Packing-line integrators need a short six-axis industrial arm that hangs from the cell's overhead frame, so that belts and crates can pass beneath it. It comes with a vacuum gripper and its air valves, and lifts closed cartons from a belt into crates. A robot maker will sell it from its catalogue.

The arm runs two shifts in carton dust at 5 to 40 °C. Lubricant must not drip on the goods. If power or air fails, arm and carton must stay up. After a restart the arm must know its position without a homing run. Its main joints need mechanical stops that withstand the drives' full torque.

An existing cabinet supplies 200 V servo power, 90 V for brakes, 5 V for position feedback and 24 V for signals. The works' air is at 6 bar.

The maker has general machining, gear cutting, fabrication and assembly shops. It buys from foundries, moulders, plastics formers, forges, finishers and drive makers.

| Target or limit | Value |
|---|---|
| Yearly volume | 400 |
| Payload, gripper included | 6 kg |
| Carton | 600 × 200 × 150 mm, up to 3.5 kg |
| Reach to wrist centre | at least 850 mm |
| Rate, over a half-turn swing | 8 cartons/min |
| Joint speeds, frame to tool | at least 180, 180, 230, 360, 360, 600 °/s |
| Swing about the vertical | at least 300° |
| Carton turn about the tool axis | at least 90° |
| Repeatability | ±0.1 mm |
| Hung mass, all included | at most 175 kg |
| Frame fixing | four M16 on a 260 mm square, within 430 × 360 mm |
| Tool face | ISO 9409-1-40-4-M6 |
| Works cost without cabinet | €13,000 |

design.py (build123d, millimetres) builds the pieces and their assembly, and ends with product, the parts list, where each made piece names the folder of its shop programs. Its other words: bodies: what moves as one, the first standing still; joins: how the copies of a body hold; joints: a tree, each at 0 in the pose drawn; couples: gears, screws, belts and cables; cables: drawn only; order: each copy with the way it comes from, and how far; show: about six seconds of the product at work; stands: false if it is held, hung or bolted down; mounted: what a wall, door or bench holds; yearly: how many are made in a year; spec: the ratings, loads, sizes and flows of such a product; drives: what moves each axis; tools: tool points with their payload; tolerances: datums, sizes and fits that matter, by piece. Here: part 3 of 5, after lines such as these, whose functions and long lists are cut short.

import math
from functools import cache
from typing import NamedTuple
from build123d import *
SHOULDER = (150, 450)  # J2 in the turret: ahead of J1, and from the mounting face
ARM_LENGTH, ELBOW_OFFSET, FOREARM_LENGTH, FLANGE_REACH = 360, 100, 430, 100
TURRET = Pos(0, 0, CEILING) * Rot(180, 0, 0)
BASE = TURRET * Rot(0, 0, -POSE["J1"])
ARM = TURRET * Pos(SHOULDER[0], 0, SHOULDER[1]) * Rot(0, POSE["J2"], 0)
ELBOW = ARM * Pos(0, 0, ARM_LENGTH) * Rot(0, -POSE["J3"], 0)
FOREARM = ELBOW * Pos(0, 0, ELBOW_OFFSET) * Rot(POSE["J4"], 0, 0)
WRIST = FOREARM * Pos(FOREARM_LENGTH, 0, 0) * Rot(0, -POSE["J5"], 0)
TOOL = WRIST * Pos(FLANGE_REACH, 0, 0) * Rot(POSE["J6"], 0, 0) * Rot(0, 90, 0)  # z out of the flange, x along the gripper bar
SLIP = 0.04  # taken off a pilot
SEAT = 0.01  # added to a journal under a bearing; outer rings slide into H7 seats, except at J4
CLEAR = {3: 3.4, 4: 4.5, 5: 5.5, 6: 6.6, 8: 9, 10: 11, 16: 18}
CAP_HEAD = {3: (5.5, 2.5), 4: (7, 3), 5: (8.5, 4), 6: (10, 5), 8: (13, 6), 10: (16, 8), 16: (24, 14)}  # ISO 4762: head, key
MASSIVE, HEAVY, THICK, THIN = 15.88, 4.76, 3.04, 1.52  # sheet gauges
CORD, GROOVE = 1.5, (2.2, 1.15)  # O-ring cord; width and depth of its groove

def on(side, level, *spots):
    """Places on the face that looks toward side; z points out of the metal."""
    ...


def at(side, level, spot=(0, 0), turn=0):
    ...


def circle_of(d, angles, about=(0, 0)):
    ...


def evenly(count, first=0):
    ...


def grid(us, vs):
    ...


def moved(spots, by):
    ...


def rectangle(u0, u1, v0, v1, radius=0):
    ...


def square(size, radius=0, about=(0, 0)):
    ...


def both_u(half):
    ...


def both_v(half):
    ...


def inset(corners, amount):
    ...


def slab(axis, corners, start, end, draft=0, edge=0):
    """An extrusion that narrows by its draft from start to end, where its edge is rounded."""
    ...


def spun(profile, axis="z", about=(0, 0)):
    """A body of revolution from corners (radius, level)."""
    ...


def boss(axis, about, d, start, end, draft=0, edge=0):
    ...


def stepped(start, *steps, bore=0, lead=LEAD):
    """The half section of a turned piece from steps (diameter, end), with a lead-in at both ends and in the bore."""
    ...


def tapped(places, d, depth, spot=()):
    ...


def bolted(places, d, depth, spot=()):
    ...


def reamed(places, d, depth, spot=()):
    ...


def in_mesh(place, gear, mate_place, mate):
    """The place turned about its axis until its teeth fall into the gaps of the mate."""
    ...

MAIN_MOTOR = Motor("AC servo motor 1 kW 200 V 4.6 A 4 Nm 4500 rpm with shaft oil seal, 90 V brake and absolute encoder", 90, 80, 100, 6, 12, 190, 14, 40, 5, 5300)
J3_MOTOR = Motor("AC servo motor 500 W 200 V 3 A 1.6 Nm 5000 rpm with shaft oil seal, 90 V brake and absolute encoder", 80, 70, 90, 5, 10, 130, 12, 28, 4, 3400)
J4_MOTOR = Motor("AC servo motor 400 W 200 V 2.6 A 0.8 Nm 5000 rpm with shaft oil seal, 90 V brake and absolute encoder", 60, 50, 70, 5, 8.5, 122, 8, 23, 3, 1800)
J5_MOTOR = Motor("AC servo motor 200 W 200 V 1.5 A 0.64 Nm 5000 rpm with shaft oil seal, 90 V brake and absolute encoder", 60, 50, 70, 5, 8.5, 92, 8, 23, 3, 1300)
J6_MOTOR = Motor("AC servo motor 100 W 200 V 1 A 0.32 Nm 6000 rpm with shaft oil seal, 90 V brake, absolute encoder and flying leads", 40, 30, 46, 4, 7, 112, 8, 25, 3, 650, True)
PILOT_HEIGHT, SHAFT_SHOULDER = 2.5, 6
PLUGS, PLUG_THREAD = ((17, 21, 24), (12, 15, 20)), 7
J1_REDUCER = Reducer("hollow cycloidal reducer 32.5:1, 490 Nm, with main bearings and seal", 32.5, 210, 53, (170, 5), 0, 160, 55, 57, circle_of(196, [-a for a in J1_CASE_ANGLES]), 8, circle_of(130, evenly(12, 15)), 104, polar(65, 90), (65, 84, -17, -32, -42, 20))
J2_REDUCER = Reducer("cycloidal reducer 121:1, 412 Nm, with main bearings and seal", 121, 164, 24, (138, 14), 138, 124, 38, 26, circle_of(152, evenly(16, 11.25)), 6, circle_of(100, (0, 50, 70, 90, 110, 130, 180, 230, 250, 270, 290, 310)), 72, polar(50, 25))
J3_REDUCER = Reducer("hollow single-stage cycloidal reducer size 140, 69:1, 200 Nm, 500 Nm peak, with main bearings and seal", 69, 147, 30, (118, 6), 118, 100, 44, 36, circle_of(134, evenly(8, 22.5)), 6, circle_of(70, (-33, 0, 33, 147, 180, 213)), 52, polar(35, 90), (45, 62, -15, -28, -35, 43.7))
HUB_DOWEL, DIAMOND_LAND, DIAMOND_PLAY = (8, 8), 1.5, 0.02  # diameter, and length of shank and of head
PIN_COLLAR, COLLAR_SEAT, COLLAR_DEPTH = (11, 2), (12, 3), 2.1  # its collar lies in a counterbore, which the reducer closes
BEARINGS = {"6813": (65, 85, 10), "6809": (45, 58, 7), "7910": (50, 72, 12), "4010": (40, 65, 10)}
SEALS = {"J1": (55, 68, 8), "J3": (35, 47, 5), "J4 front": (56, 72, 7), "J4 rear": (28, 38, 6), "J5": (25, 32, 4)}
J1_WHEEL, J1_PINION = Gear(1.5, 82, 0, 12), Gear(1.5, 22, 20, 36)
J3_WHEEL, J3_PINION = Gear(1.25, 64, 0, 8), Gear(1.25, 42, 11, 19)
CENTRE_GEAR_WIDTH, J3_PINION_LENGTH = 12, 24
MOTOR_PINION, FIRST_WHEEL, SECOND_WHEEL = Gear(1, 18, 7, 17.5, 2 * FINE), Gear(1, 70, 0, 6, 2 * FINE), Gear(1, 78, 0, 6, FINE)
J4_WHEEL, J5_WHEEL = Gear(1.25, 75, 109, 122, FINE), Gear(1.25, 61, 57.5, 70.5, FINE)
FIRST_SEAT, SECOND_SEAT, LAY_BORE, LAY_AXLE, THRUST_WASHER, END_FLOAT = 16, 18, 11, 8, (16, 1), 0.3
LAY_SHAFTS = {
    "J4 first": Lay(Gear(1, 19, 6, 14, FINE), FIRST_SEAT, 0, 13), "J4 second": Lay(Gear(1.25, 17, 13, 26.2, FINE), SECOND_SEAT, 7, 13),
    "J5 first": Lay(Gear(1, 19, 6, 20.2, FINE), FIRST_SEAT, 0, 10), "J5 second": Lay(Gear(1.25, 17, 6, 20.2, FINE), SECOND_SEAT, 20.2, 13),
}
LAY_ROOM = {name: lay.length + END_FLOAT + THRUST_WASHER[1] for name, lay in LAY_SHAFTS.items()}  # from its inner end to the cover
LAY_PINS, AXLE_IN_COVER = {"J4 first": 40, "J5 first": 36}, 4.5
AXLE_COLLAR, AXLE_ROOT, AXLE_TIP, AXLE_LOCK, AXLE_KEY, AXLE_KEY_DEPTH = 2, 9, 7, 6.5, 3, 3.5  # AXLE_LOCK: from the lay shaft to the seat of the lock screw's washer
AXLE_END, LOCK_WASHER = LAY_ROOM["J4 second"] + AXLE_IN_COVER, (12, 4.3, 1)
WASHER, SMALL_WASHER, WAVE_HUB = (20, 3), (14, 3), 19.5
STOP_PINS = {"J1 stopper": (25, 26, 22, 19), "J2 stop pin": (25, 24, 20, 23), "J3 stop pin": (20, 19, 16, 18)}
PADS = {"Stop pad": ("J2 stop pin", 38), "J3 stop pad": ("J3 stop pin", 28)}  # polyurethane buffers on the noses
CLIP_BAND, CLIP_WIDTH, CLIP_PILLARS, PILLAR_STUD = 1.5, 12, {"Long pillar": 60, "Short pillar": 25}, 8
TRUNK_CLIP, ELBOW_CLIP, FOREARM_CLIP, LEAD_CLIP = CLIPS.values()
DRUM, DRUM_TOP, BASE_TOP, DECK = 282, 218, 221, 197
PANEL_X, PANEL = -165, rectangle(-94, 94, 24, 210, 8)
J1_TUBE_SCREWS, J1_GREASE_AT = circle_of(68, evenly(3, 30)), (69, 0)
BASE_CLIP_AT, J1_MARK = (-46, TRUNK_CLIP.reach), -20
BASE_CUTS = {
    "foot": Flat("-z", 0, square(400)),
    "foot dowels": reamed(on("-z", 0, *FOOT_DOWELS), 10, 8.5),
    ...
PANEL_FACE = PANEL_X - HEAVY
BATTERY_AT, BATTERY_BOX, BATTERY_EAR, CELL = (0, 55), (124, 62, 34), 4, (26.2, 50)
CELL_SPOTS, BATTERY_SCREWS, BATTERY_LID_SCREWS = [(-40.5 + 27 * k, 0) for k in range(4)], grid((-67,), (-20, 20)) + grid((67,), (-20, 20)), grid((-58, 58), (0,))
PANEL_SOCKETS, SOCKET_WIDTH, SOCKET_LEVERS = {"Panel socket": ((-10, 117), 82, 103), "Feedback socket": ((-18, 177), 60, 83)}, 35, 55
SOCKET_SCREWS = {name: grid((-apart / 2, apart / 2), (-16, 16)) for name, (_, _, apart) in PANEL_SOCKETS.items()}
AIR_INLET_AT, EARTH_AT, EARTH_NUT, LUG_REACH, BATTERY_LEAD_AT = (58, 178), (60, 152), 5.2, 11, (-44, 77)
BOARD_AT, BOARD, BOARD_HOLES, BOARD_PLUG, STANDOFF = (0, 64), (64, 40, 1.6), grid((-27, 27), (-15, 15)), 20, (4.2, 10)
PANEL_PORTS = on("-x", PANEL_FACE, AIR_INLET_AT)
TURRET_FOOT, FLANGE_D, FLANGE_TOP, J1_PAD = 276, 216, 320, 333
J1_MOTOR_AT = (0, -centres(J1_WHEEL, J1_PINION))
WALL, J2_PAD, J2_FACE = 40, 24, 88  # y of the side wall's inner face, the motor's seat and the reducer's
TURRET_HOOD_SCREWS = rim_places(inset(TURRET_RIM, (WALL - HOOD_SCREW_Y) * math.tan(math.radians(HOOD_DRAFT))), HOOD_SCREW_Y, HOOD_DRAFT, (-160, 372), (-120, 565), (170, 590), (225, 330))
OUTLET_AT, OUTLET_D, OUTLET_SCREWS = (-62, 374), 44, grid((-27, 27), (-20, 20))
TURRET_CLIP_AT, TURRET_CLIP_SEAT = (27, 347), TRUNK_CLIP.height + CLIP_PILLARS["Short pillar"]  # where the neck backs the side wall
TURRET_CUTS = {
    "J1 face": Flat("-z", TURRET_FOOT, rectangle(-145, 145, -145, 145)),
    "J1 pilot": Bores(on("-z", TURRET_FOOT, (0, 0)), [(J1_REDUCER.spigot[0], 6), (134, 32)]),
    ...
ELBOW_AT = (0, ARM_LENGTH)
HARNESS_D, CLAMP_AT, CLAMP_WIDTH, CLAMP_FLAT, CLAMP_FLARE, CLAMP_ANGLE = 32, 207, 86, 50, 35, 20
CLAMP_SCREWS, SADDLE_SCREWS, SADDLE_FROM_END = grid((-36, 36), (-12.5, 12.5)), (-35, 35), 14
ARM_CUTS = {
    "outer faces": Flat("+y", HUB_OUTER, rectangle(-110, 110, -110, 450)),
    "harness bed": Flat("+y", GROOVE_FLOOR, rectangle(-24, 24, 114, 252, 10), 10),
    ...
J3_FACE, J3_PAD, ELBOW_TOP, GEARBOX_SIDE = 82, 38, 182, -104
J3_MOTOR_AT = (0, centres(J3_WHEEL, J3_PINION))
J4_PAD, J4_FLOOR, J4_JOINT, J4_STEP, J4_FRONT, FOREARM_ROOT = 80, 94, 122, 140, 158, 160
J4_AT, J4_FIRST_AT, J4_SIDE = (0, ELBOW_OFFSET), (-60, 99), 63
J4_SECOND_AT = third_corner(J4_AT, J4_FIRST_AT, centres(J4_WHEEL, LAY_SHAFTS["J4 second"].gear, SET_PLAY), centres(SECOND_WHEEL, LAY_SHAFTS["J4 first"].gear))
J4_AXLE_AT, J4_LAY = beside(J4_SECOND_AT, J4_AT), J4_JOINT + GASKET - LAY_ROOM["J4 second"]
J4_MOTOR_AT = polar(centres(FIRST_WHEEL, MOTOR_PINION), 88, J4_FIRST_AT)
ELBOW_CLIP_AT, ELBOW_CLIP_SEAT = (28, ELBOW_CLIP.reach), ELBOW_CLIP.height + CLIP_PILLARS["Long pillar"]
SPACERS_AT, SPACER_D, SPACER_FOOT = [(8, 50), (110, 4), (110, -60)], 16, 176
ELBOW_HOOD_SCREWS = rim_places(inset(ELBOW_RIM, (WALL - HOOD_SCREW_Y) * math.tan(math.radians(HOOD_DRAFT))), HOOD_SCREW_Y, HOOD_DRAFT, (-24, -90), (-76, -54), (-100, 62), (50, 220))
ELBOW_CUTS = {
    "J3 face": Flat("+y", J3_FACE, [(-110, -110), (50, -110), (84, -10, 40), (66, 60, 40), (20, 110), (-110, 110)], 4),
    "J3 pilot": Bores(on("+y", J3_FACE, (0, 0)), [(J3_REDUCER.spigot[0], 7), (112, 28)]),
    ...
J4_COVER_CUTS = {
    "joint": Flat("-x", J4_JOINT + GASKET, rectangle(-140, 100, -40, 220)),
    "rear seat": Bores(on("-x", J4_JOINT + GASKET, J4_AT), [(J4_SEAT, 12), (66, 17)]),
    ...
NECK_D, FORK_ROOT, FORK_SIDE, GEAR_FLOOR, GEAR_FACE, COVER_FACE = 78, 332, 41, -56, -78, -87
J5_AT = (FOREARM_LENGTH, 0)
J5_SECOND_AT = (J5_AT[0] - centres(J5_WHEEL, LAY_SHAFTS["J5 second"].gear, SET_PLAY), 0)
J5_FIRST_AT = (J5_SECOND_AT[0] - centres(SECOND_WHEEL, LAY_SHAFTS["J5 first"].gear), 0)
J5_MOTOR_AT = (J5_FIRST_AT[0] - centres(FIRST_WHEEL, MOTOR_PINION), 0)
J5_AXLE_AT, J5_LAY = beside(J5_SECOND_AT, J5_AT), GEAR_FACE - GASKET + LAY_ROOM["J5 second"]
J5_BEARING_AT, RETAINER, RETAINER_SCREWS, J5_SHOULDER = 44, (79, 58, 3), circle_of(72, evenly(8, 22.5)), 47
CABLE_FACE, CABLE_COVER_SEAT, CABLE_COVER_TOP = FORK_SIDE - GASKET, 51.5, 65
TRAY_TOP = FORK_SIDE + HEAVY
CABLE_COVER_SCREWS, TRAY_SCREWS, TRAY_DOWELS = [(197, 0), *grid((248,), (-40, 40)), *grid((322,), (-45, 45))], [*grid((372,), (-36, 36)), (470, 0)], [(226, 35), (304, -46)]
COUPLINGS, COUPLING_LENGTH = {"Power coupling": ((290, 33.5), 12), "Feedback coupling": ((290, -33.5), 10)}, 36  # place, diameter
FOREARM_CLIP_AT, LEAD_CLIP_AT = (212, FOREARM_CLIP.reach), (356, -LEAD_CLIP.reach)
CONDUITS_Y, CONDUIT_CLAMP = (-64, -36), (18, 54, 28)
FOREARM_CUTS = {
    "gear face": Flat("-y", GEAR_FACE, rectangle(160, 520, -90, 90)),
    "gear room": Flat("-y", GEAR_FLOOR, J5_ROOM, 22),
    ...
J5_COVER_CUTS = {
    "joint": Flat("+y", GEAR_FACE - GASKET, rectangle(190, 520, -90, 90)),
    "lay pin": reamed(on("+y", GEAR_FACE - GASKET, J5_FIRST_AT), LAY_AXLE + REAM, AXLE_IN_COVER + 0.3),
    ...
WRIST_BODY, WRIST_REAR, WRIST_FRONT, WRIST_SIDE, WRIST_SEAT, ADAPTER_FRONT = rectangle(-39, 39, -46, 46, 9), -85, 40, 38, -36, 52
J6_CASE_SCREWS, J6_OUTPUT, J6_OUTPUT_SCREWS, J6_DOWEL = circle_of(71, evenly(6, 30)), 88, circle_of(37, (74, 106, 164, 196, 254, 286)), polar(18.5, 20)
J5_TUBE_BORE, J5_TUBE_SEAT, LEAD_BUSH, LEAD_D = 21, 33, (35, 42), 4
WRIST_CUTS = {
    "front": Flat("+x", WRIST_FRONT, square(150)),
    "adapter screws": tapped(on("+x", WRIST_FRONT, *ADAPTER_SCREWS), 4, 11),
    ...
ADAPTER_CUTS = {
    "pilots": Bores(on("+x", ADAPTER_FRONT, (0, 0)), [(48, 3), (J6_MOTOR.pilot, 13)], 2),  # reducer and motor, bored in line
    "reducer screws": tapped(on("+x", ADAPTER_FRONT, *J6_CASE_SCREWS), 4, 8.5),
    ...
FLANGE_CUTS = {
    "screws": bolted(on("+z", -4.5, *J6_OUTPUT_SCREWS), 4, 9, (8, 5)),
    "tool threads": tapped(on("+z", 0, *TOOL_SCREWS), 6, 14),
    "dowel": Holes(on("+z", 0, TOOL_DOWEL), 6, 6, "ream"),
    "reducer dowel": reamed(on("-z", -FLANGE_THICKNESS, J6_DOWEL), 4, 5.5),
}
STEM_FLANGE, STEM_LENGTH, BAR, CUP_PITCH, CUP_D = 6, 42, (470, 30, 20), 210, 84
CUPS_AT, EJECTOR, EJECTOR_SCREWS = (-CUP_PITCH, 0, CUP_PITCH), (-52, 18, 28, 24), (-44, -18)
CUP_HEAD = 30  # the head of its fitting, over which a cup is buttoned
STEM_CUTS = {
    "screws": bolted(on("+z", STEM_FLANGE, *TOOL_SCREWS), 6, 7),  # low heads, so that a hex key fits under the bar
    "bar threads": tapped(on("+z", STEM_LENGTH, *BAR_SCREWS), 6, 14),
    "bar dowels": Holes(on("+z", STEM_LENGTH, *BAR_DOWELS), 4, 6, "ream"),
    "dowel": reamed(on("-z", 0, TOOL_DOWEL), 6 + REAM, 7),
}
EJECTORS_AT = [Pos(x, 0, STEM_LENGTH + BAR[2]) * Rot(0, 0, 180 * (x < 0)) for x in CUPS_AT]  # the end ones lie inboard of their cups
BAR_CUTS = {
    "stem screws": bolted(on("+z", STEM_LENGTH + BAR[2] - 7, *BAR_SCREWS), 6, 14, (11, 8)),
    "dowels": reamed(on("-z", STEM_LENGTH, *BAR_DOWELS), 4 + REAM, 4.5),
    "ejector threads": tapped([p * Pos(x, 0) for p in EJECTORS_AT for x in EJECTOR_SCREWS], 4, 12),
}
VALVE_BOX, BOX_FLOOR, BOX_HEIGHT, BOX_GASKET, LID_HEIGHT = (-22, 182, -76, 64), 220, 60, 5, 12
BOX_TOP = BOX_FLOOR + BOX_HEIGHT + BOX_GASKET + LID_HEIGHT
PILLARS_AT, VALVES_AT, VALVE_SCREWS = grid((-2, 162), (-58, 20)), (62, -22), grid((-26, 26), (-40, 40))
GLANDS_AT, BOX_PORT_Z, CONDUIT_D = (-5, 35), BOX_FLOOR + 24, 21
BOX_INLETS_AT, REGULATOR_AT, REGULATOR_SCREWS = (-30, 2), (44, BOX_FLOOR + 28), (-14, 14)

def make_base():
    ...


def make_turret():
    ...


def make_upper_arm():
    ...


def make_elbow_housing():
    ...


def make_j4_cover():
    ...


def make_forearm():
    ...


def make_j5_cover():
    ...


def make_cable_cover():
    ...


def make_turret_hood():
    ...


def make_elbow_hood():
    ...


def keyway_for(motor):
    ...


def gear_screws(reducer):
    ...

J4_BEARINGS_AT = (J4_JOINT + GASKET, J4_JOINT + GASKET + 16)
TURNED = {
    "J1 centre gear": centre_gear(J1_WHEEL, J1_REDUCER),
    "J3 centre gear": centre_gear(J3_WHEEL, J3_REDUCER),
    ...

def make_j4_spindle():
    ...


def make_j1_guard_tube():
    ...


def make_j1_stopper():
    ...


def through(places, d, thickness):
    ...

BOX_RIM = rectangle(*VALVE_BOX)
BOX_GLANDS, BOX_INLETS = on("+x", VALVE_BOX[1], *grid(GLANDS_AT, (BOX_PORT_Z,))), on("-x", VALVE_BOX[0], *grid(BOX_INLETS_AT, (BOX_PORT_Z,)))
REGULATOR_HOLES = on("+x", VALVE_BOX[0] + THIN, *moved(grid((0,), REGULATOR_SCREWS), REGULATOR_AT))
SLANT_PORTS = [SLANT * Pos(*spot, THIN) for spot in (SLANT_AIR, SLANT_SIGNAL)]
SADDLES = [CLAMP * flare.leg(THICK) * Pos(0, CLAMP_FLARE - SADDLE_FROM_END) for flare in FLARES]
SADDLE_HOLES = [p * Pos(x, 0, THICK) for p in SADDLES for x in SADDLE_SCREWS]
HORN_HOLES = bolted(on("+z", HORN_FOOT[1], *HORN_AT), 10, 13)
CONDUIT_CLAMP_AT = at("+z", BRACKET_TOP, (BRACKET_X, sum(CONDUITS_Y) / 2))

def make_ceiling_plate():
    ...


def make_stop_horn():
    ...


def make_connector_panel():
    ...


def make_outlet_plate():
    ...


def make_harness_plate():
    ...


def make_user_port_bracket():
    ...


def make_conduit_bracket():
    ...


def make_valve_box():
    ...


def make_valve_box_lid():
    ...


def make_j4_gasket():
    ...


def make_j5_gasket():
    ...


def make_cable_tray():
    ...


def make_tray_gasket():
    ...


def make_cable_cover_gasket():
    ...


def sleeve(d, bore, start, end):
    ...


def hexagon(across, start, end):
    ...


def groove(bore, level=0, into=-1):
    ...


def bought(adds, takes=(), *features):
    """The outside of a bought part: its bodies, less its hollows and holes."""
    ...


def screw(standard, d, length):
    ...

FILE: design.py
def make_dowel(d, length):
    return bought([spun(stepped(0, (d, length), lead=0.1 * d))])


def make_diamond_pin(d, length):
    """A round shank that is pressed in, a collar on z = 0, and a head that is relieved to two lands, which look along y."""
    neck, tip = PIN_COLLAR[1], PIN_COLLAR[1] + length
    reliefs = [slab("z", [(side * DIAMOND_LAND / 2, -d / 2), (side * 0.4 * d, 0), (side * DIAMOND_LAND / 2, d / 2), (side * d, d / 2), (side * d, -d / 2)], neck, tip) for side in (-1, 1)]
    return bought([spun(stepped(-length, (d + SEAT, 0), PIN_COLLAR, (d - DIAMOND_PLAY, tip), lead=0.1 * d))], reliefs)


def make_o_ring(bore):
    with BuildPart() as part:
        Torus((bore + CORD) / 2, CORD / 2)
    return part.part


def make_bearing_ring(size, outer):
    bore, d, width = BEARINGS[size]
    split_at = bore + 0.32 * (d - bore)
    race = lambda play: sleeve(split_at + 0.4 * (d - bore) + 2 * play, split_at - 1, 0.3 * width - play, 0.7 * width + play)
    if outer:
        return bought([spun(stepped(0, (d, width), bore=split_at + 0.1, lead=0.3))], [race(0.03)])
    return bought([spun(stepped(0, (split_at, width), bore=bore, lead=0.3)), race(0)])


def make_lip_seal(name):
    bore, d, width = SEALS[name]
    return bought([spun([(d / 2, 0), (d / 2, width), (bore / 2 + 1, width), (bore / 2, 0.3 * width), (bore / 2 + 1, 0.1 * width), (bore / 2 + 2, 0.7 * width), (d / 2 - 1, 0.7 * width), (d / 2 - 1, 0)])])


def motor_section(motor):
    """Square, its corners cut back for the screws."""
    half = motor.flange / 2
    short = (motor.circle / 2 - CAP_HEAD[motor.screw][0] / 2 - 1) * math.sqrt(2) - half
    return both_u(both_v([(short, half, 1), (half, short, 1)]))


def plug_tongue(k, more=0):
    """The insert of a plug, keyed by a flat."""
    r = PLUGS[k][0] / 2 - 2 + more
    return sleeve(2 * r, 0, 1, PLUG_THREAD) & slab("z", rectangle(-r, r - 1, -r, r), 1, PLUG_THREAD)


def socket_on(motor, k):
    """A threaded socket, or the moulded outlet of a flying lead."""
    if motor.flying_leads:
        return motor.sockets[k] * sleeve(6, 0, -1, 5 + k * (motor.flange / 2 - round(0.38 * motor.flange)))
    return motor.sockets[k] * (sleeve(PLUGS[k][0], 0, -1, PLUG_THREAD) - plug_tongue(k, 0.1))


def socket_thread(motor, k):
    ends = {end: list((motor.sockets[k] * Pos(0, 0, z)).position) for end, z in (("from", 0), ("to", PLUG_THREAD))}
    return [] if motor.flying_leads else [{"male": True, "d": PLUGS[k][0], "pitch": 1, **ends}]


def make_stator(motor):
    rear = motor.joints[0]
    body = [slab("z", square(motor.flange, 0.09 * motor.flange), -motor.plate, 0), slab("z", motor_section(motor), rear, -motor.plate), spun(stepped(-1, (motor.pilot - SLIP, PILOT_HEIGHT))), socket_on(motor, 0)]
    hollows = [sleeve(motor.shaft + 4.06, 0, rear, PILOT_HEIGHT), sleeve(0.5 * motor.flange + 1, 0, rear + 6, -motor.plate - 4), groove(motor.pilot + 2)]
    return bought(body, hollows, through(on("+z", 0, *motor.holes()), CLEAR[motor.screw], motor.plate))


def shaft_thread(motor):
    return tapped(on("+z", motor.reach, (0, 0)), *((5, 15) if motor.shaft > 8 else (3, 9)))


def make_rotor(motor):
    """Shaft, magnet drum, brake disc and code disc."""
    rear, brake = motor.joints
    journal, nose = motor.shaft + 4, motor.shaft - 0.02
    steps = [(6, brake - 6), (0.5 * motor.flange, brake - 5), (6, brake + 1), (journal, brake + 8), (0.6 * motor.flange, brake + 11), (journal, rear + 6.5), (0.5 * motor.flange, -motor.plate - 4.5), (journal, SHAFT_SHOULDER), (nose, motor.reach)]
    key = slab("z", rectangle(0, keyway_for(motor)[1] - 0.3, 0.01 - motor.key / 2, motor.key / 2 - 0.01), SHAFT_SHOULDER + 2, motor.reach - 2)
    return bought([spun(stepped(brake - 8, *steps)), key], [], shaft_thread(motor))


def make_brake(motor):
    rear, brake = motor.joints
    return bought([slab("z", inset(motor_section(motor), 0.5), brake, rear)], [sleeve(motor.shaft + 4.06, 0, brake, rear), sleeve(0.6 * motor.flange + 2, 0, brake + 7.7, brake + 11.3)])


def make_coder(motor):
    brake = motor.joints[1]
    return bought([slab("z", square(2 * round(0.38 * motor.flange), 0.22 * motor.flange), brake, -motor.length, 0, 2), socket_on(motor, 1)], [sleeve(0.5 * motor.flange + 2, 0, brake - 9, brake)])


def make_plug(k):
    """Screw ring, body and cable gland."""
    thread, d, height = PLUGS[k]
    shell = spun(stepped(1, (d, PLUG_THREAD + 3), (d - 2, height - 5), (d - 6, height))) - sleeve(thread, 0, 0, PLUG_THREAD)
    return bought([shell, plug_tongue(k)])


def reducer_case_holes(reducer):
    places = on("-z", 0, *reducer.case_holes)
    return bolted(places, reducer.case_screw, reducer.width) if reducer.nose else tapped(places, reducer.case_screw, 20)


def make_reducer_case(reducer):
    nose = [(reducer.nose, reducer.width + 6)] if reducer.nose else []
    body = spun(stepped(-reducer.spigot[1], (reducer.spigot[0] - SLIP, 0), (reducer.case, reducer.width), *nose, bore=reducer.carrier + 0.04))
    return bought([body], [groove(reducer.spigot[0] + 2, 0, 1)], reducer_case_holes(reducer))


def reducer_output_holes(reducer):
    return tapped(on("+z", reducer.face, *reducer.output_holes), 10, 22)


def make_reducer_carrier(reducer):
    spigot = [] if reducer.nose else [(96 - SLIP, reducer.face + 4)]
    body = [spun(stepped(-reducer.spigot[1], (reducer.carrier - SLIP, reducer.face), *spigot, bore=reducer.bore))]
    cranks = [] if reducer.sleeve else [Pos(*spot) * spun(stepped(-23, (12, -22), (44, -16), (16, -13), lead=0)) for spot in circle_of(69, evenly(3))]
    room = [sleeve(reducer.sleeve[0] + 0.06, 0, -reducer.spigot[1], reducer.sleeve[5] + 0.3)] if reducer.sleeve else []
    greased = [] if reducer.nose else [Pos(*J1_GREASE_AT) * hollow for hollow in (sleeve(6, 0, -reducer.spigot[1], reducer.face), groove(8, reducer.face))]
    return bought(body + cranks, [*room, *greased, groove(reducer.ring, reducer.face)], reducer_output_holes(reducer), reamed(on("+z", reducer.face, reducer.dowel), HUB_DOWEL[0], 9))


def sleeve_holes(reducer):
    return tapped(on("-z", reducer.sleeve[2], *gear_screws(reducer)), 4, 8)


def make_reducer_sleeve(reducer):
    journal, screws, seat, shoulder, end, inner_end = reducer.sleeve
    return bought([spun(stepped(end, (journal + SEAT, shoulder), (journal + 4 - SLIP, seat), (screws + 10, seat + 7), (journal, inner_end), bore=reducer.bore))], [], sleeve_holes(reducer))


J2_INPUT_LENGTH = 66


def make_j2_input_gear():
    width, depth = keyway_for(MAIN_MOTOR)
    return bought([spun(stepped(0, (30, 34), (24, J2_INPUT_LENGTH), bore=CLEAR[5]))], [sleeve(MAIN_MOTOR.shaft, 0, 0, 36), slab("z", rectangle(0, depth, -width / 2, width / 2), 0, 33)])


J6_FLANGE, J6_FACE = 18, J6_OUTPUT - ADAPTER_FRONT
J6_OUTPUT_THREADS = tapped(on("+z", J6_FACE, *J6_OUTPUT_SCREWS), 4, 9)


def make_circular_spline():
    return bought([spun(stepped(-PILOT_HEIGHT, (48 - SLIP, 0), (79, J6_FLANGE), (62, J6_FACE - 2), bore=43))], [sleeve(46.06, 0, 19.8, J6_FACE), groove(52, 0, 1)], through(on("+z", J6_FLANGE, *J6_CASE_SCREWS), CLEAR[4], J6_FLANGE))


def make_flexspline():
    return bought([spun(stepped(0, (42.4, 20), (46, J6_FACE), (10 - SLIP, J6_FACE + 3), lead=0.2))], [sleeve(41, 0, 0, 19), sleeve(10, 0, 0, 22)], J6_OUTPUT_THREADS, reamed(on("+z", J6_FACE, J6_DOWEL), 4, 6))


def make_wave_generator():
    width, depth = keyway_for(J6_MOTOR)
    return bought([spun(stepped(0, (18, 7), (40.9, 14), (18, WAVE_HUB), bore=J6_MOTOR.shaft))], [slab("z", rectangle(0, depth, -width / 2, width / 2), 0, WAVE_HUB)])


def make_grease_nipple():
    return bought([spun([(0, -6), (4, -6), (4, 1), (2.3, 4), (2.3, 7), (3.3, 8, 1), (3.3, 10, 1), (1.5, 11), (0, 11)]), hexagon(9, 0.6, 4)])


def make_stop_pad(name):
    pin, d = PADS[name]
    nose, height = STOP_PINS[pin][2:]
    return bought([spun([(nose / 2 - 0.2, 0), (d / 2, 0), (d / 2, height, 2), (nose / 2 - 0.2, height)])])  # stretched over the nose


def make_needle_cage(width):
    return bought([spun(stepped(0, (LAY_BORE, width), bore=LAY_AXLE + 0.03, lead=0.3))])


def make_clip(clip):
    band = boss("y", (clip.reach, clip.height), 2 * clip.height, -CLIP_WIDTH / 2, CLIP_WIDTH / 2)
    tab = slab("z", [(-clip.screw, -CLIP_WIDTH / 2, 3), (clip.reach, -CLIP_WIDTH / 2), (clip.reach, CLIP_WIDTH / 2), (-clip.screw, CLIP_WIDTH / 2, 3)], 0, CLIP_BAND + 0.5)
    return bought([band, tab], [boss("y", (clip.reach, clip.height), clip.bore, -CLIP_WIDTH, CLIP_WIDTH), sleeve(CLEAR[clip.screw], 0, 0, 3)])


def clip_pillar_thread(length):
    return tapped(on("+z", length, (0, 0)), 6, 10)


def make_clip_pillar(length):
    return bought([hexagon(10, 0, length), sleeve(6, 0, -PILLAR_STUD, 0)], [], clip_pillar_thread(length))


def make_coupling(d):
    """A mated pair of round connectors in its holder, which stands on a stud."""
    half, axis = COUPLING_LENGTH / 2, at("+x", 0, (0, d / 2 + 0.5))
    return bought([axis * spun(stepped(-half, (d - 3, 4 - half), (d - 1, -6), (d, 6), (d - 1, half - 4), (d - 3, half))), slab("z", rectangle(-5, 5, -4, 4, 1), 0, d / 2), sleeve(4, 0, -4, 0)])


def make_lead_bush():
    return bought([spun(stepped(LEAD_BUSH[0], (J5_TUBE_BORE + 1.8, LEAD_BUSH[1])))], [boss("z", (0, v), LEAD_D, *LEAD_BUSH) for v in (-2.1, 2.1)])


def make_fitting(thread, across, bore, height):
    """A gland or push-in bulkhead: its shoulder on z = 0, the thread through the wall."""
    return bought([spun(stepped(-9, (thread, 0), (across - 2, height), lead=0.8)), hexagon(across, 0, 5)], [sleeve(bore, 0, -9, height)])


def make_lid_seal():
    """An H profile that grips the edges of box and lid, and is squeezed by 0.8 between them."""
    low, high = BOX_FLOOR + BOX_HEIGHT, BOX_TOP - LID_HEIGHT
    band = lambda outer, inner, start, end: slab("z", inset(BOX_RIM, outer), start, end) - slab("z", inset(BOX_RIM, inner), start, end)
    return bought([band(-1, THIN + 1.5, low - 1.5, high + 1.5)], [band(0, THIN, low - 2, low - 0.4), band(0, THIN, high + 0.4, high + 2)])


def make_grommet():
    return bought([spun(stepped(-2, (OUTLET_D + 2, 0), (OUTLET_D - 2, THICK), (OUTLET_D + 4, THICK + 3), bore=HARNESS_D, lead=0.8))])


SADDLE_THREADS = tapped(on("+z", 0, *grid(SADDLE_SCREWS, (0,))), 4, 5)


def make_saddle():
    r = HARNESS_D / 2 - 0.25  # squeezes the sleeve against the plate
    return bought([slab("y", both_u([(42, 0), (42, -4), (r + 2, -4, 1), (r + 2, -2 * r - 2, r + 1.9)]), -7, 7)], [slab("y", both_u([(r, 1), (r, -2 * r, r - 0.1)]), -7, 7)], SADDLE_THREADS)


def make_conduit_clamp():
    x, y, z = CONDUIT_CLAMP
    return bought([slab("x", rectangle(-y / 2, y / 2, 0, z, 8), -x / 2, x / 2)], [boss("x", (v - sum(CONDUITS_Y) / 2, z / 2), CONDUIT_D + 0.5, -x, x) for v in CONDUITS_Y], through(on("+z", z, (0, 0)), CLEAR[4], z))

def make_panel_socket(name):
    (_, cutout, apart), z = PANEL_SOCKETS[name], SOCKET_WIDTH / 2 - 0.5
    half = cutout / 2 + 1
    shell = [slab("z", rectangle(-apart / 2 - 5, apart / 2 + 5, -21.5, 21.5, 4), 0, 4), slab("z", rectangle(5 - apart / 2, apart / 2 - 5, -21.5, 21.5, 6), 4, 29), slab("z", rectangle(1.5 - half, half - 1.5, -z, z, 2), -16, 0)]
    levers = [slab("z", rectangle(12 - half, half - 12, -SOCKET_LEVERS / 2, SOCKET_LEVERS / 2, 2), 14, 26)]
    return bought(shell + levers, [slab("z", [(-half, -17), (half, -17), (half, 12), (half - 5, 17), (-half, 17)], 12, 29)], through(on("+z", 4, *SOCKET_SCREWS[name]), CLEAR[4], 4))


BATTERY_LID_THREADS = tapped(on("+z", BATTERY_BOX[2] - 3, *BATTERY_LID_SCREWS), 3, 8)


def battery_outline(more=0):
    return rectangle(-BATTERY_BOX[0] / 2 - more, BATTERY_BOX[0] / 2 + more, -BATTERY_BOX[1] / 2, BATTERY_BOX[1] / 2, 4)


def make_battery_box():
    troughs = [slab("y", [(u - 13.2, 40), (u - 13.2, 4.6, 13.1), (u + 13.2, 4.6, 13.1), (u + 13.2, 40)], -CELL[1] / 2, CELL[1] / 2) for u, _ in CELL_SPOTS]
    bush = Pos(BATTERY_LEAD_AT[0] - BATTERY_AT[0], BATTERY_AT[1] - BATTERY_LEAD_AT[1])  # takes the lead through the panel
    return bought([slab("z", battery_outline(), 0, BATTERY_BOX[2] - 3), slab("z", battery_outline(10), 0, BATTERY_EAR), bush * sleeve(9.7, 0, -6, 0)], [*troughs, bush * sleeve(5, 0, -6, 3)], BATTERY_LID_THREADS, through(on("+z", BATTERY_EAR, *BATTERY_SCREWS), CLEAR[4], BATTERY_EAR))


def make_battery_lid():
    return bought([slab("z", battery_outline(), BATTERY_BOX[2] - 3, BATTERY_BOX[2], 0, 1)], [], through(on("+z", BATTERY_BOX[2], *BATTERY_LID_SCREWS), CLEAR[3], 3))


def make_earth_lug():
    return bought([sleeve(12, 0, 0, 1), slab("z", rectangle(-2.5, 2.5, -LUG_REACH, 0), 0, 1), boss("z", (0, -LUG_REACH), 5, 0, 10)], [sleeve(6.4, 0, 0, 1)])


def make_cell():
    return bought([spun(stepped(0, (CELL[0], CELL[1] - 1.5), (7, CELL[1])))])


PILLAR_LENGTH = BOX_TOP - BOX_FLOOR - 2 * THIN
PILLAR_THREADS = tapped(on("-z", 0, (0, 0)) + on("+z", PILLAR_LENGTH, (0, 0)), 5, 12)
VALVE_THREADS = tapped(on("-z", 0, *VALVE_SCREWS), 4, 10)
REGULATOR_THREADS = tapped(on("-z", 0, *grid((0,), REGULATOR_SCREWS)), 4, 10)
EJECTOR_PORT = tapped(on("+z", EJECTOR[3], (0, 0)), 12, 11)


def make_pillar():
    return bought([hexagon(10, 0, PILLAR_LENGTH)], [], PILLAR_THREADS)


def make_valve_island():
    return bought([slab("z", rectangle(-33, 33, -50, 50, 2), 0, 18), *[slab("z", rectangle(-30, 30, y - 9, y + 9, 2), 18, 44) for y in (-30, -10, 10, 30)]], [], VALVE_THREADS)


def make_regulator():
    return bought([slab("z", rectangle(-13, 13, -20, 20, 3), 0, 26), boss("y", (0, 13), 22, -32, 32, 0, 3)], [], REGULATOR_THREADS)


def make_ejector():
    x0, x1, width, height = EJECTOR
    return bought([slab("z", rectangle(x0, x1, -width / 2, width / 2, 2), 0, height, 0, 1), boss("x", (0, height / 2), 12, x0, x0 - 14, 0, 1)], [], EJECTOR_PORT, bolted(on("+z", height - 6, *grid(EJECTOR_SCREWS, (0,))), 4, height - 6, (8, 6)))


def make_cup_fitting():
    return bought([spun(stepped(-9, (12, 0), (30, 3), (64, 9), (20, 13), (CUP_HEAD, 15), bore=6))])


def make_suction_cup():
    r = CUP_D / 2
    return bought([spun([(9.7, 9), (r - 6, 9, 2), (r, 15, 3), (r - 2, 20, 2), (r - 12, 24, 1), (r - 1, 33, 1), (r - 1, 38), (r - 3, 38), (r - 16, 24, 1), (r - 4, 16, 1), (r - 8, 13), (9.7, 13)])])


# ================================================================ where everything sits
J1_UNIT, J2_UNIT, J3_UNIT, J6_UNIT = TURRET * at("-z", TURRET_FOOT), TURRET * at("+y", J2_FACE, SHOULDER), ELBOW * at("+y", J3_FACE), WRIST * at("+x", ADAPTER_FRONT)
J1_OUTPUT, J2_OUTPUT, J3_OUTPUT = BASE * at("-z", TURRET_FOOT), ARM * at("+y", J2_FACE), ARM * at("+y", J3_FACE, ELBOW_AT)
J4_AXIS, J5_AXIS, J5_FIXED = FOREARM * at("+x", 0), WRIST * at("-y", 0), FOREARM * at("-y", 0, J5_AT)
MOTORS = {  # axis: motor, the body that carries it, and its flange
    "J1": (MAIN_MOTOR, "turret", TURRET * at("-z", J1_PAD, J1_MOTOR_AT, 180)),
    "J2": (MAIN_MOTOR, "turret", TURRET * at("+y", J2_PAD, SHOULDER, 180)),
    "J3": (J3_MOTOR, "elbow", ELBOW * at("+y", J3_PAD, J3_MOTOR_AT, 90)),
    "J4": (J4_MOTOR, "elbow", ELBOW * at("+x", J4_PAD, J4_MOTOR_AT)),
    "J5": (J5_MOTOR, "forearm", FOREARM * at("-y", -FORK_SIDE, J5_MOTOR_AT, 180)),
    "J6": (J6_MOTOR, "wrist", WRIST * at("+x", WRIST_FRONT)),
}
FLANGES = {axis: place for axis, (_, _, place) in MOTORS.items()}
J1_GEAR, J3_GEAR = J1_UNIT * Pos(0, 0, J1_REDUCER.sleeve[2] - CENTRE_GEAR_WIDTH), J3_UNIT * Pos(0, 0, J3_REDUCER.sleeve[2] - CENTRE_GEAR_WIDTH)
J4_SECOND = in_mesh(ELBOW * at("+x", J4_LAY, J4_SECOND_AT), LAY_SHAFTS["J4 second"].gear, J4_AXIS, J4_WHEEL)
J4_FIRST = in_mesh(ELBOW * at("+x", J4_LAY, J4_FIRST_AT), LAY_SHAFTS["J4 first"].gear, J4_SECOND, SECOND_WHEEL)
J5_SECOND = in_mesh(FOREARM * at("-y", J5_LAY, J5_SECOND_AT), LAY_SHAFTS["J5 second"].gear, J5_AXIS, J5_WHEEL)
J5_FIRST = in_mesh(FOREARM * at("-y", GEAR_FLOOR - THRUST_WASHER[1], J5_FIRST_AT), LAY_SHAFTS["J5 first"].gear, J5_SECOND, SECOND_WHEEL)
LAYS = {"J4 first": J4_FIRST, "J4 second": J4_SECOND, "J5 first": J5_FIRST, "J5 second": J5_SECOND}
AXLES = {  # each with its x toward the lay shaft's axis
    axis: (body, frame * at(side, level, spot, math.degrees(math.atan2(second[1] - spot[1], second[0] - spot[0]))))
    for axis, body, frame, side, level, spot, second in (("J4", "elbow", ELBOW, "+x", J4_LAY, J4_AXLE_AT, J4_SECOND_AT), ("J5", "forearm", FOREARM, "-y", J5_LAY, J5_AXLE_AT, J5_SECOND_AT))
}
ROTORS = {**FLANGES, **{axis: in_mesh(FLANGES[axis], pinion, mate, wheel) for axis, pinion, mate, wheel in (("J1", J1_PINION, J1_GEAR, J1_WHEEL), ("J3", J3_PINION, J3_GEAR, J3_WHEEL), ("J4", MOTOR_PINION, J4_FIRST, FIRST_WHEEL), ("J5", MOTOR_PINION, J5_FIRST, FIRST_WHEEL))}}
PINION_ENDS = {axis: ROTORS[axis] * Pos(0, 0, SHAFT_SHOULDER + length) for axis, length in (("J1", J1_PINION.end), ("J3", J3_PINION_LENGTH))}
HUB_ENDS = {axis: ROTORS[axis] * Pos(0, 0, SHAFT_SHOULDER + length) for axis, length in (("J4", MOTOR_PINION.end), ("J5", MOTOR_PINION.end), ("J6", WAVE_HUB))}
BATTERY, BOARD_PLACE = BASE * at("-x", PANEL_FACE, BATTERY_AT), BASE * at("+x", PANEL_FACE + STANDOFF[1], BOARD_AT)
SOCKETS = {name: BASE * at("-x", PANEL_FACE, spot) for name, (spot, _, _) in PANEL_SOCKETS.items()}
PILLAR_SEATS = {"base": BASE * at("-z", DECK, BASE_CLIP_AT, 90), "turret": TURRET * at("-y", TURRET_CLIP_SEAT, TURRET_CLIP_AT, 180), "elbow": ELBOW * at("-x", ELBOW_CLIP_SEAT, ELBOW_CLIP_AT, 90)}
CLIP_SEATS = {  # clip: its copies, each with its x toward the cables
    "Trunk clip": [("base", [PILLAR_SEATS["base"] * Pos(0, 0, CLIP_PILLARS["Long pillar"])]), ("turret", [PILLAR_SEATS["turret"] * Pos(0, 0, CLIP_PILLARS["Short pillar"])])],
    "Elbow clip": [("elbow", [PILLAR_SEATS["elbow"] * Pos(0, 0, CLIP_PILLARS["Long pillar"])])],
    "Forearm clip": [("forearm", [FOREARM * at("+y", -FOREARM_CLIP.height, FOREARM_CLIP_AT, 90)])],
    "Lead clip": [("forearm", [FOREARM * at("+y", TRAY_TOP, LEAD_CLIP_AT, -90)])],
}
RING_SEAT = GROOVE[1] - CORD / 2


def lifted(frame, holes, by=0):
    """The places of holes in a link, raised out of the metal by what lies between."""
    return [frame * p * Pos(0, 0, by) for p in getattr(holes, "places", holes)]


def clocked(pins, *hubs):
    """The places of pins, each turned until its x points at its hub's axis."""
    seen = [(pin.inverse() * hub).position for pin, hub in zip(pins, hubs)]
    return [pin * Rot(0, 0, math.degrees(math.atan2(to.Y, to.X))) for pin, to in zip(pins, seen)]


def wheel_on(name):
    return name, [LAYS[name] * Pos(0, 0, LAY_SHAFTS[name].wheel_at)]


def cages(width):
    return [(name, [LAYS[name] * Pos(0, 0, 0.1 + k * width) for k in (0, 1)]) for name, lay in LAY_SHAFTS.items() if lay.cage == width]


def on_clips(*names):
    return [(body, [place * Pos(0, 0, CLIP_BAND + 0.5) for place in lot]) for name in names for body, lot in CLIP_SEATS[name]]


def motor_parts(name, *axes):
    fixed = [(MOTORS[axis][1], [FLANGES[axis]]) for axis in axes]
    return {f"{name} stator": fixed, f"{name} rotor": [(f"{axis} rotor", [ROTORS[axis]]) for axis in axes], f"{name} brake": fixed, f"{name} encoder": fixed}


def bearing_parts(size, *seats):
    return {f"Bearing {size} inner": [(inner, [place]) for inner, _, place in seats], f"Bearing {size} outer": [(outer, [place]) for _, outer, place in seats]}


def motor_rings(*axes):
    return [(MOTORS[axis][1], [FLANGES[axis] * Pos(0, 0, -RING_SEAT)]) for axis in axes]


def motor_screws(*axes):
    return [(MOTORS[axis][1], lifted(FLANGES[axis], on("-z", -MOTORS[axis][0].plate, *MOTORS[axis][0].holes()))) for axis in axes]


MOTOR_NAMES = {"Main motor": ("J1", "J2"), "J3 motor": ("J3",), "J4 motor": ("J4",), "J5 motor": ("J5",), "J6 motor": ("J6",)}
O_RINGS = {  # bore: where it lies
    82: motor_rings("J1", "J2"), 72: motor_rings("J3"), 52: motor_rings("J4", "J5") + [("wrist", [J6_UNIT * Pos(0, 0, RING_SEAT)])], 32: motor_rings("J6"),
    55: [("base", [BASE * Pos(0, 0, DECK + RING_SEAT)])], 8: [("base", [J1_OUTPUT * Pos(*J1_GREASE_AT, J1_REDUCER.face - RING_SEAT)])],
    **{r.spigot[0] + 2: [(body, [unit * Pos(0, 0, RING_SEAT)])] for r, body, unit in ((J1_REDUCER, "turret", J1_UNIT), (J3_REDUCER, "elbow", J3_UNIT), (J2_REDUCER, "turret", J2_UNIT))},
}
for r, body, unit in ((J1_REDUCER, "base", J1_OUTPUT), (J2_REDUCER, "arm", J2_OUTPUT), (J3_REDUCER, "arm", J3_OUTPUT)):
    O_RINGS[r.ring] = O_RINGS.get(r.ring, []) + [(body, [unit * Pos(0, 0, r.face - RING_SEAT)])]

CAP, BUTTON, GRUB = "ISO4762", "ISO7380", "ISO4026"
SCREWS = {  # standard, thread, length, and its copies by body
    "Foot screw": (CAP, 16, 35, [("base", lifted(BASE, BASE_CUTS["foot bolts"], 3))]),
    "J1 carrier screw": (CAP, 10, 40, [("base", lifted(BASE, BASE_CUTS["reducer screws"]))]),
    "J1 tube screw": (CAP, 4, 12, [("base", lifted(BASE, BASE_CUTS["tube screws"], 4))]),
    "Panel screw": (CAP, 6, 14, [("base", lifted(BASE, BASE_CUTS["panel screws"], HEAVY))]),
    "Socket screw": (CAP, 4, 8, [("base", [SOCKETS[name] * Pos(*spot, 4) for name, spots in SOCKET_SCREWS.items() for spot in spots])]),
    "Battery box screw": (CAP, 4, 8, [("base", [BATTERY * Pos(*spot, BATTERY_EAR) for spot in BATTERY_SCREWS])]),
    "Battery lid screw": (BUTTON, 3, 10, [("base", lifted(BATTERY, BATTERY_LID_THREADS, 3))]),
    "Board screw": (BUTTON, 3, 6, [("base", [BOARD_PLACE * Pos(*spot, BOARD[2]) for spot in BOARD_HOLES])]),
    "Earth screw": (CAP, 6, 20, [("base", lifted(BASE, on("-x", PANEL_FACE, EARTH_AT)))]),
    "Centre gear screw": (CAP, 4, 14, [("J1 input", lifted(J1_GEAR, TURNED["J1 centre gear"].cuts["screws"])), ("J3 input", lifted(J3_GEAR, TURNED["J3 centre gear"].cuts["screws"]))]),
    "Pinion screw": (CAP, 5, 16, [(f"{axis} rotor", [place * Pos(0, 0, WASHER[1])]) for axis, place in PINION_ENDS.items()]),
    "Shaft screw": (CAP, 3, 10, [(f"{axis} rotor", [place * Pos(0, 0, SMALL_WASHER[1])]) for axis, place in HUB_ENDS.items()]),
    "J1 case screw": (CAP, 8, 60, [("turret", lifted(TURRET, TURRET_CUTS["J1 screw seats"]))]),
    "Stopper screw": (CAP, 10, 25, [("base", lifted(BASE, HORN_HOLES))]),
    "Clip screw": (CAP, 6, 10, on_clips("Trunk clip", "Elbow clip", "Forearm clip")),
    "Lead clip screw": (BUTTON, 4, 6, on_clips("Lead clip")),
    "Axle lock screw": (BUTTON, 4, 8, [(body, [place * at("-z", -AXLE_LOCK - LOCK_WASHER[2])]) for body, place in AXLES.values()]),
    "Retainer screw": (BUTTON, 3, 10, [("forearm", lifted(J5_FIXED, TURNED["J5 retainer"].cuts["screws"]))]),
    "Main motor screw": (CAP, 6, 22, motor_screws("J1", "J2")),
    "J2 case screw": (CAP, 6, 35, [("turret", lifted(TURRET, TURRET_CUTS["J2 case screws"], J2_REDUCER.width))]),
    "J2 draw screw": (CAP, 5, 45, [("J2 rotor", [ROTORS["J2"] * Pos(0, 0, SHAFT_SHOULDER + J2_INPUT_LENGTH)])]),
    "Outlet screw": (CAP, 5, 10, [("turret", lifted(TURRET, TURRET_CUTS["outlet screws"], THICK))]),
    "Hood screw": (BUTTON, 5, 12, [("turret", lifted(TURRET, TURRET_HOOD_SCREWS, 0.1)), ("elbow", lifted(ELBOW, ELBOW_HOOD_SCREWS, 0.2))]),  # the formed walls run a little full
    "Hub screw": (CAP, 10, 45, [("arm", lifted(ARM, ARM_CUTS["J2 screws"])), ("arm", lifted(ARM, ARM_CUTS["J3 screws"]))]),
    "Harness plate screw": (CAP, 8, 16, [("arm", lifted(ARM, ARM_CUTS["clamp screws"], THICK))]),
    "Saddle screw": (CAP, 4, 8, [("arm", lifted(ARM, SADDLE_HOLES))]),
    "J3 case screw": (CAP, 6, 40, [("elbow", lifted(ELBOW, ELBOW_CUTS["J3 case screws"], J3_REDUCER.width))]),
    "J3 motor screw": (CAP, 5, 20, motor_screws("J3")),
    "Wrist motor screw": (CAP, 5, 16, motor_screws("J4", "J5")),
    "J4 cover long screw": (CAP, 5, 45, [("elbow", lifted(ELBOW, J4_COVER_CUTS["long screws"]))]),
    "J4 cover short screw": (CAP, 5, 30, [("elbow", lifted(ELBOW, J4_COVER_CUTS["short screws"]))]),
    "Bracket screw": (BUTTON, 5, 10, [("elbow", lifted(ELBOW, ELBOW_CUTS["slant screws"], THIN))]),
    "Conduit bracket screw": (BUTTON, 5, 12, [("forearm", lifted(FOREARM, FOREARM_CUTS["bracket screws"], HEAVY))]),
    "Spindle screw": (CAP, 5, 55, [("forearm", lifted(J4_AXIS, TURNED["J4 spindle"].cuts["screws"]))]),
    "J5 cover screw": (CAP, 4, 14, [("forearm", lifted(FOREARM, J5_COVER_CUTS["screws"]))]),
    "Cable cover screw": (CAP, 4, 20, [("forearm", lifted(FOREARM, on("+y", CABLE_COVER_SEAT, *CABLE_COVER_SCREWS)))]),
    "Tray screw": (CAP, 4, 10, [("forearm", lifted(FOREARM, on("+y", CABLE_COVER_SEAT, *TRAY_SCREWS)))]),
    "Conduit clamp screw": (CAP, 4, 40, [("forearm", lifted(FOREARM, [CONDUIT_CLAMP_AT], CONDUIT_CLAMP[2]))]),
    "J5 hub screw": (CAP, 5, 40, [("wrist", lifted(J5_AXIS, TURNED["J5 output gear"].cuts["screws"]))]),
    "J6 motor screw": (CAP, 4, 12, motor_screws("J6")),
    "Adapter screw": (CAP, 4, 16, [("wrist", lifted(WRIST, ADAPTER_CUTS["screws"]))]),
    "J6 case screw": (CAP, 4, 25, [("wrist", lifted(WRIST, ADAPTER_CUTS["reducer screws"], J6_FLANGE))]),
    "Flange screw": (CAP, 4, 14, [("tool", lifted(TOOL, FLANGE_CUTS["screws"]))]),
    "Stem screw": (BUTTON, 6, 16, [("tool", lifted(TOOL, STEM_CUTS["screws"]))]),
    "Bar screw": (CAP, 6, 25, [("tool", lifted(TOOL, BAR_CUTS["stem screws"]))]),
    "Ejector screw": (CAP, 4, 25, [("tool", lifted(TOOL, BAR_CUTS["ejector threads"], EJECTOR[3] - 6))]),
    "Valve box screw": (CAP, 6, 55, [("elbow", lifted(ELBOW, on("+z", BOX_FLOOR + THIN, *SPACERS_AT)))]),
    "Valve screw": (CAP, 4, 10, [("elbow", lifted(ELBOW, on("-z", BOX_FLOOR, *moved(VALVE_SCREWS, VALVES_AT)))), ("elbow", lifted(ELBOW, REGULATOR_HOLES))]),
    "Pillar screw": (BUTTON, 5, 10, [("elbow", lifted(ELBOW, on("-z", BOX_FLOOR, *PILLARS_AT))), ("elbow", lifted(ELBOW, on("+z", BOX_TOP, *PILLARS_AT)))]),
    "Grease plug": (GRUB, 8, 8, [("turret", lifted(TURRET, [TURRET_CUTS["J1 grease outlet"].places[0], TURRET_CUTS["J2 grease ports"].places[1]], 1)), ("elbow", lifted(ELBOW, [ELBOW_CUTS["J3 grease ports"].places[1], J4_COVER_CUTS["grease ports"].places[1], *J4_COVER_CUTS["key port"].places], 1)), ("forearm", lifted(FOREARM, J5_COVER_CUTS["grease ports"].places[1:], 1))]),
}

FITTED = {  # piece: its copies, in lots of (body, places)
    **{name: sizes[3] for name, sizes in SCREWS.items()},
    **{name: [("base", [BASE])] for name in ("Base", "Ceiling plate", "Stop horn", "Connector panel", "J1 guard tube")},
    **{name: [("turret", [TURRET])] for name in ("Turret", "Turret hood", "Outlet plate")},
    **{name: [("arm", [ARM])] for name in ("Upper arm", "Harness plate")},
    **{name: [("elbow", [ELBOW])] for name in ("Elbow housing", "Elbow hood", "J4 cover", "J4 gasket", "User port bracket", "Valve box", "Valve box lid", "Lid seal")},
    **{name: [("forearm", [FOREARM])] for name in ("Forearm", "J5 cover", "J5 gasket", "Cable tray", "Tray gasket", "Cable cover", "Cable cover gasket", "Conduit bracket")},
    **{name: [("forearm", [J4_AXIS])] for name in ("J4 spindle", "J4 collar", "J4 guard tube")},
    **{name: [("wrist", [WRIST])] for name in ("Wrist housing", "J6 adapter")},
    **{name: [("tool", [TOOL])] for name in ("Tool flange", "Tool stem", "Gripper bar")},
    **{f"{name} shaft": [(name, [place])] for name, place in LAYS.items()},
    **{part: lots for name, axes in MOTOR_NAMES.items() for part, lots in motor_parts(name, *axes).items()},
    **{f"O-ring {bore}": lots for bore, lots in O_RINGS.items()},
    **{name: [(body, [place * motor.sockets[k]]) for motor, body, place in MOTORS.values() if not motor.flying_leads] for k, name in enumerate(("Power plug", "Feedback plug"))},
    **{name: [("forearm", [FOREARM * at("+y", TRAY_TOP, spot)])] for name, (spot, _) in COUPLINGS.items()},
    **{name: [("base", [place])] for name, place in SOCKETS.items()},
    **CLIP_SEATS,
    "Long pillar": [(body, [PILLAR_SEATS[body]]) for body in ("base", "elbow")], "Short pillar": [("turret", [PILLAR_SEATS["turret"]])],
    "J1 reducer case": [("turret", [J1_UNIT])], "J1 reducer carrier": [("base", [J1_OUTPUT])], "J1 reducer input": [("J1 input", [J1_UNIT])],
    "J2 reducer case": [("turret", [J2_UNIT])], "J2 reducer carrier": [("arm", [J2_OUTPUT])], "J2 reducer input": [("J2 rotor", [ROTORS["J2"] * Pos(0, 0, SHAFT_SHOULDER)])],
    "J3 reducer case": [("elbow", [J3_UNIT])], "J3 reducer carrier": [("arm", [J3_OUTPUT])], "J3 reducer input": [("J3 input", [J3_UNIT])],
    "Circular spline": [("wrist", [J6_UNIT])], "Flexspline": [("tool", [TOOL * Pos(0, 0, ADAPTER_FRONT - FLANGE_REACH)])], "Wave generator": [("J6 rotor", [ROTORS["J6"] * Pos(0, 0, SHAFT_SHOULDER)])],
    "J1 centre gear": [("J1 input", [J1_GEAR])],
    "J3 centre gear": [("J3 input", [J3_GEAR])],
    "J1 pinion": [("J1 rotor", [ROTORS["J1"] * Pos(0, 0, SHAFT_SHOULDER)])],
    "J3 pinion": [("J3 rotor", [ROTORS["J3"] * Pos(0, 0, SHAFT_SHOULDER)])],
    "Pinion washer": [(f"{axis} rotor", [place]) for axis, place in PINION_ENDS.items()],
    "Small washer": [(f"{axis} rotor", [place]) for axis, place in HUB_ENDS.items()],
    "Motor pinion": [(f"{axis} rotor", [ROTORS[axis] * Pos(0, 0, SHAFT_SHOULDER)]) for axis in ("J4", "J5")],
    "First wheel": [wheel_on("J4 first"), wheel_on("J5 first")],
    "Second wheel": [wheel_on("J4 second"), wheel_on("J5 second")],
    **{name: [("wrist", [J5_AXIS])] for name in ("J5 output gear", "J5 collar")},
    **{name: [("wrist", [WRIST * at("+y", 0)])] for name in ("J5 guard tube", "Lead bush")},
    "J5 retainer": [("forearm", [J5_FIXED])],
    "Eccentric axle": [(body, [place]) for body, place in AXLES.values()],
    "Lock washer": [(body, [place * at("-z", -AXLE_LOCK)]) for body, place in AXLES.values()],
    **{f"{name[:2]} lay pin": [(MOTORS[name[:2]][1], [LAYS[name] * Pos(0, 0, LAY_ROOM[name] + AXLE_IN_COVER - length)])] for name, length in LAY_PINS.items()},
    "Thrust washer": [(MOTORS[name[:2]][1], [LAYS[name] * Pos(0, 0, z - THRUST_WASHER[1])]) for name in LAYS for z in (0, LAY_ROOM[name])[name not in LAY_PINS:]],
    **{f"Needle cage {width}": cages(width) for width in (13, 10)},
    "J3 guard tube": [("arm", [ARM * at("+y", 0, ELBOW_AT)])],
    **bearing_parts("6813", ("J1 input", "turret", J1_UNIT * Pos(0, 0, J1_REDUCER.sleeve[4]))),
    **bearing_parts("6809", ("J3 input", "elbow", J3_UNIT * Pos(0, 0, J3_REDUCER.sleeve[4]))),
    **bearing_parts("7910", *[("forearm", "elbow", J4_AXIS * Pos(0, 0, x)) for x in J4_BEARINGS_AT]),
    **bearing_parts("4010", ("wrist", "forearm", J5_AXIS * Pos(0, 0, J5_BEARING_AT))),
    "J1 seal": [("turret", [TURRET * at("+z", J1_PAD - 8)])],
    "J3 seal": [("elbow", [ELBOW * at("-y", J3_PAD + SEALS["J3"][2])])],
    "J4 front seal": [("elbow", [ELBOW * at("+x", J4_FRONT - 7, J4_AT)])],
    "J4 rear seal": [("elbow", [ELBOW * at("-x", J4_PAD + 6, J4_AT)])],
    "J5 seal": [("forearm", [FOREARM * at("+y", TRAY_TOP - SEALS["J5"][2], J5_AT)])],
    "J4 dowel": [("elbow", lifted(ELBOW, ELBOW_CUTS["J4 dowels"], -7))],
    "J5 dowel": [("forearm", lifted(FOREARM, FOREARM_CUTS["dowels"], -6))],
    "Tool dowel": [("tool", lifted(TOOL, FLANGE_CUTS["dowel"], -6))],
    "Foot dowel": [("base", lifted(BASE, BASE_CUTS["foot dowels"], -8))],
    "Hub dowel": [("base", clocked(lifted(BASE, BASE_CUTS["reducer dowel"]), J1_OUTPUT)), ("arm", clocked(lifted(ARM, ARM_CUTS["hub dowels"]), J2_OUTPUT, J3_OUTPUT))],
    "J5 hub dowel": [("wrist", lifted(WRIST, WRIST_CUTS["J5 dowels"], -7))],
    "Spindle dowel": [("forearm", lifted(FOREARM, FOREARM_CUTS["spindle dowel"], -5))],
    "Tray dowel": [("forearm", lifted(FOREARM, FOREARM_CUTS["tray dowels"], -6))],
    "Adapter dowel": [("wrist", lifted(WRIST, WRIST_CUTS["adapter dowels"], -5))],
    "Flange dowel": [("tool", lifted(TOOL, FLANGE_CUTS["reducer dowel"], -5))],
    "Bar dowel": [("tool", lifted(TOOL, STEM_CUTS["bar dowels"], -6))],
    "Foot washer": [("base", lifted(BASE, BASE_CUTS["foot bolts"]))],
    "Grease nipple": [("base", lifted(BASE, BASE_CUTS["grease inlet"])), ("turret", lifted(TURRET, TURRET_CUTS["J2 grease ports"].places[:1])), ("elbow", lifted(ELBOW, [ELBOW_CUTS["J3 grease ports"].places[0], J4_COVER_CUTS["grease ports"].places[0]])), ("forearm", lifted(FOREARM, J5_COVER_CUTS["grease ports"].places[:1]))],
    "J1 stopper": [("turret", lifted(TURRET, TURRET_CUTS["stopper seat"]))],
    **{name: [("arm", lifted(ARM, ARM_CUTS[f"{pin[:2]} pins"]))] for pad, (pin, _) in PADS.items() for name in (pin, pad)},
    "Earth nut": [("base", [BASE * at("+x", PANEL_X + up, EARTH_AT)]) for up in (0, EARTH_NUT + 1)],  # the paint is masked under the first
    "Earth lug": [("base", [BASE * at("+x", PANEL_X + EARTH_NUT, EARTH_AT)])],
    "Battery box": [("base", [BATTERY])],
    "Battery lid": [("base", [BATTERY])],
    "Cell": [("base", [BATTERY * at(side, CELL[1] / 2 * (-1 if side == "+y" else 1), (u, 17.8)) for (u, _), side in zip(CELL_SPOTS, ("+y", "-y") * 2)])],
    "Standoff": [("base", [BOARD_PLACE * Pos(*spot, -STANDOFF[1]) for spot in BOARD_HOLES])],
    "Battery board": [("base", [BOARD_PLACE])],
    "Grommet": [("turret", [TURRET * at("+y", WALL + 8, OUTLET_AT)])],
    "Saddle": [("arm", lifted(ARM, SADDLES))],
    "Conduit clamp": [("forearm", [FOREARM * CONDUIT_CLAMP_AT])],
    "Clamp nut": [("forearm", [FOREARM * CONDUIT_CLAMP_AT * Pos(0, 0, -HEAVY) * Rot(180, 0, 0)])],
    "Bulkhead fitting": [("elbow", lifted(ELBOW, SLANT_PORTS)), ("elbow", lifted(ELBOW, BOX_INLETS)), ("base", lifted(BASE, PANEL_PORTS))],
    "Bulkhead nut": [(body, [p * Rot(180, 0, 0) for p in lifted(frame, ports, -wall)]) for body, frame, ports, wall in (("elbow", ELBOW, SLANT_PORTS, THIN), ("elbow", ELBOW, BOX_INLETS, THIN), ("base", BASE, PANEL_PORTS, HEAVY))],
    "Conduit gland": [("elbow", lifted(ELBOW, BOX_GLANDS))],
    "Gland nut": [("elbow", [p * Rot(180, 0, 0) for p in lifted(ELBOW, BOX_GLANDS, -THIN)])],
    "Box spacer": [("elbow", [ELBOW * Pos(*spot) for spot in SPACERS_AT])],
    "Pillar": [("elbow", lifted(ELBOW, on("+z", BOX_FLOOR + THIN, *PILLARS_AT)))],
    "Valve island": [("elbow", [ELBOW * at("+z", BOX_FLOOR + THIN, VALVES_AT)])],
    "Air regulator": [("elbow", [ELBOW * at("-x", VALVE_BOX[0], REGULATOR_AT)])],
    "Ejector": [("tool", lifted(TOOL, EJECTORS_AT))],
    "Cup fitting": [("tool", lifted(TOOL, EJECTORS_AT, EJECTOR[3]))],
    "Suction cup": [("tool", lifted(TOOL, EJECTORS_AT, EJECTOR[3]))],
}


def places(name):
    return [place for _, lot in FITTED[name] for place in lot]

def copies(name, piece):
    return [place * piece for place in places(name)]


def screws(name):
    return copies(name, screw(*SCREWS[name][:3]))


if __name__ == "__main__":
    assembly = Compound(children=[
        *copies("Base", make_base()),  # Base
        *copies("Ceiling plate", make_ceiling_plate()),  # Ceiling plate
        *copies("Stop horn", make_stop_horn()),  # Stop horn
        *copies("Connector panel", make_connector_panel()),  # Connector panel
        *copies("J1 guard tube", make_j1_guard_tube()),  # J1 guard tube
        *copies("Turret", make_turret()),  # Turret
        *copies("Turret hood", make_turret_hood()),  # Turret hood
        *copies("J1 stopper", make_j1_stopper()),  # J1 stopper
        *copies("Outlet plate", make_outlet_plate()),  # Outlet plate
        *copies("Upper arm", make_upper_arm()),  # Upper arm
        *copies("Harness plate", make_harness_plate()),  # Harness plate
        *copies("Elbow housing", make_elbow_housing()),  # Elbow housing
        *copies("Elbow hood", make_elbow_hood()),  # Elbow hood
        *copies("J4 cover", make_j4_cover()),  # J4 cover
        *copies("J4 gasket", make_j4_gasket()),  # J4 gasket
        *copies("User port bracket", make_user_port_bracket()),  # User port bracket
        *copies("Valve box", make_valve_box()),  # Valve box
        *copies("Valve box lid", make_valve_box_lid()),  # Valve box lid
        *copies("Lid seal", make_lid_seal()),  # Lid seal
        *copies("Forearm", make_forearm()),  # Forearm
        *copies("J5 cover", make_j5_cover()),  # J5 cover
        *copies("J5 gasket", make_j5_gasket()),  # J5 gasket
        *copies("Cable cover", make_cable_cover()),  # Cable cover
        *copies("Cable cover gasket", make_cable_cover_gasket()),  # Cable cover gasket
        *copies("Cable tray", make_cable_tray()),  # Cable tray
        *copies("Tray gasket", make_tray_gasket()),  # Tray gasket
        *copies("Conduit bracket", make_conduit_bracket()),  # Conduit bracket
        *copies("J4 spindle", make_j4_spindle()),  # J4 spindle
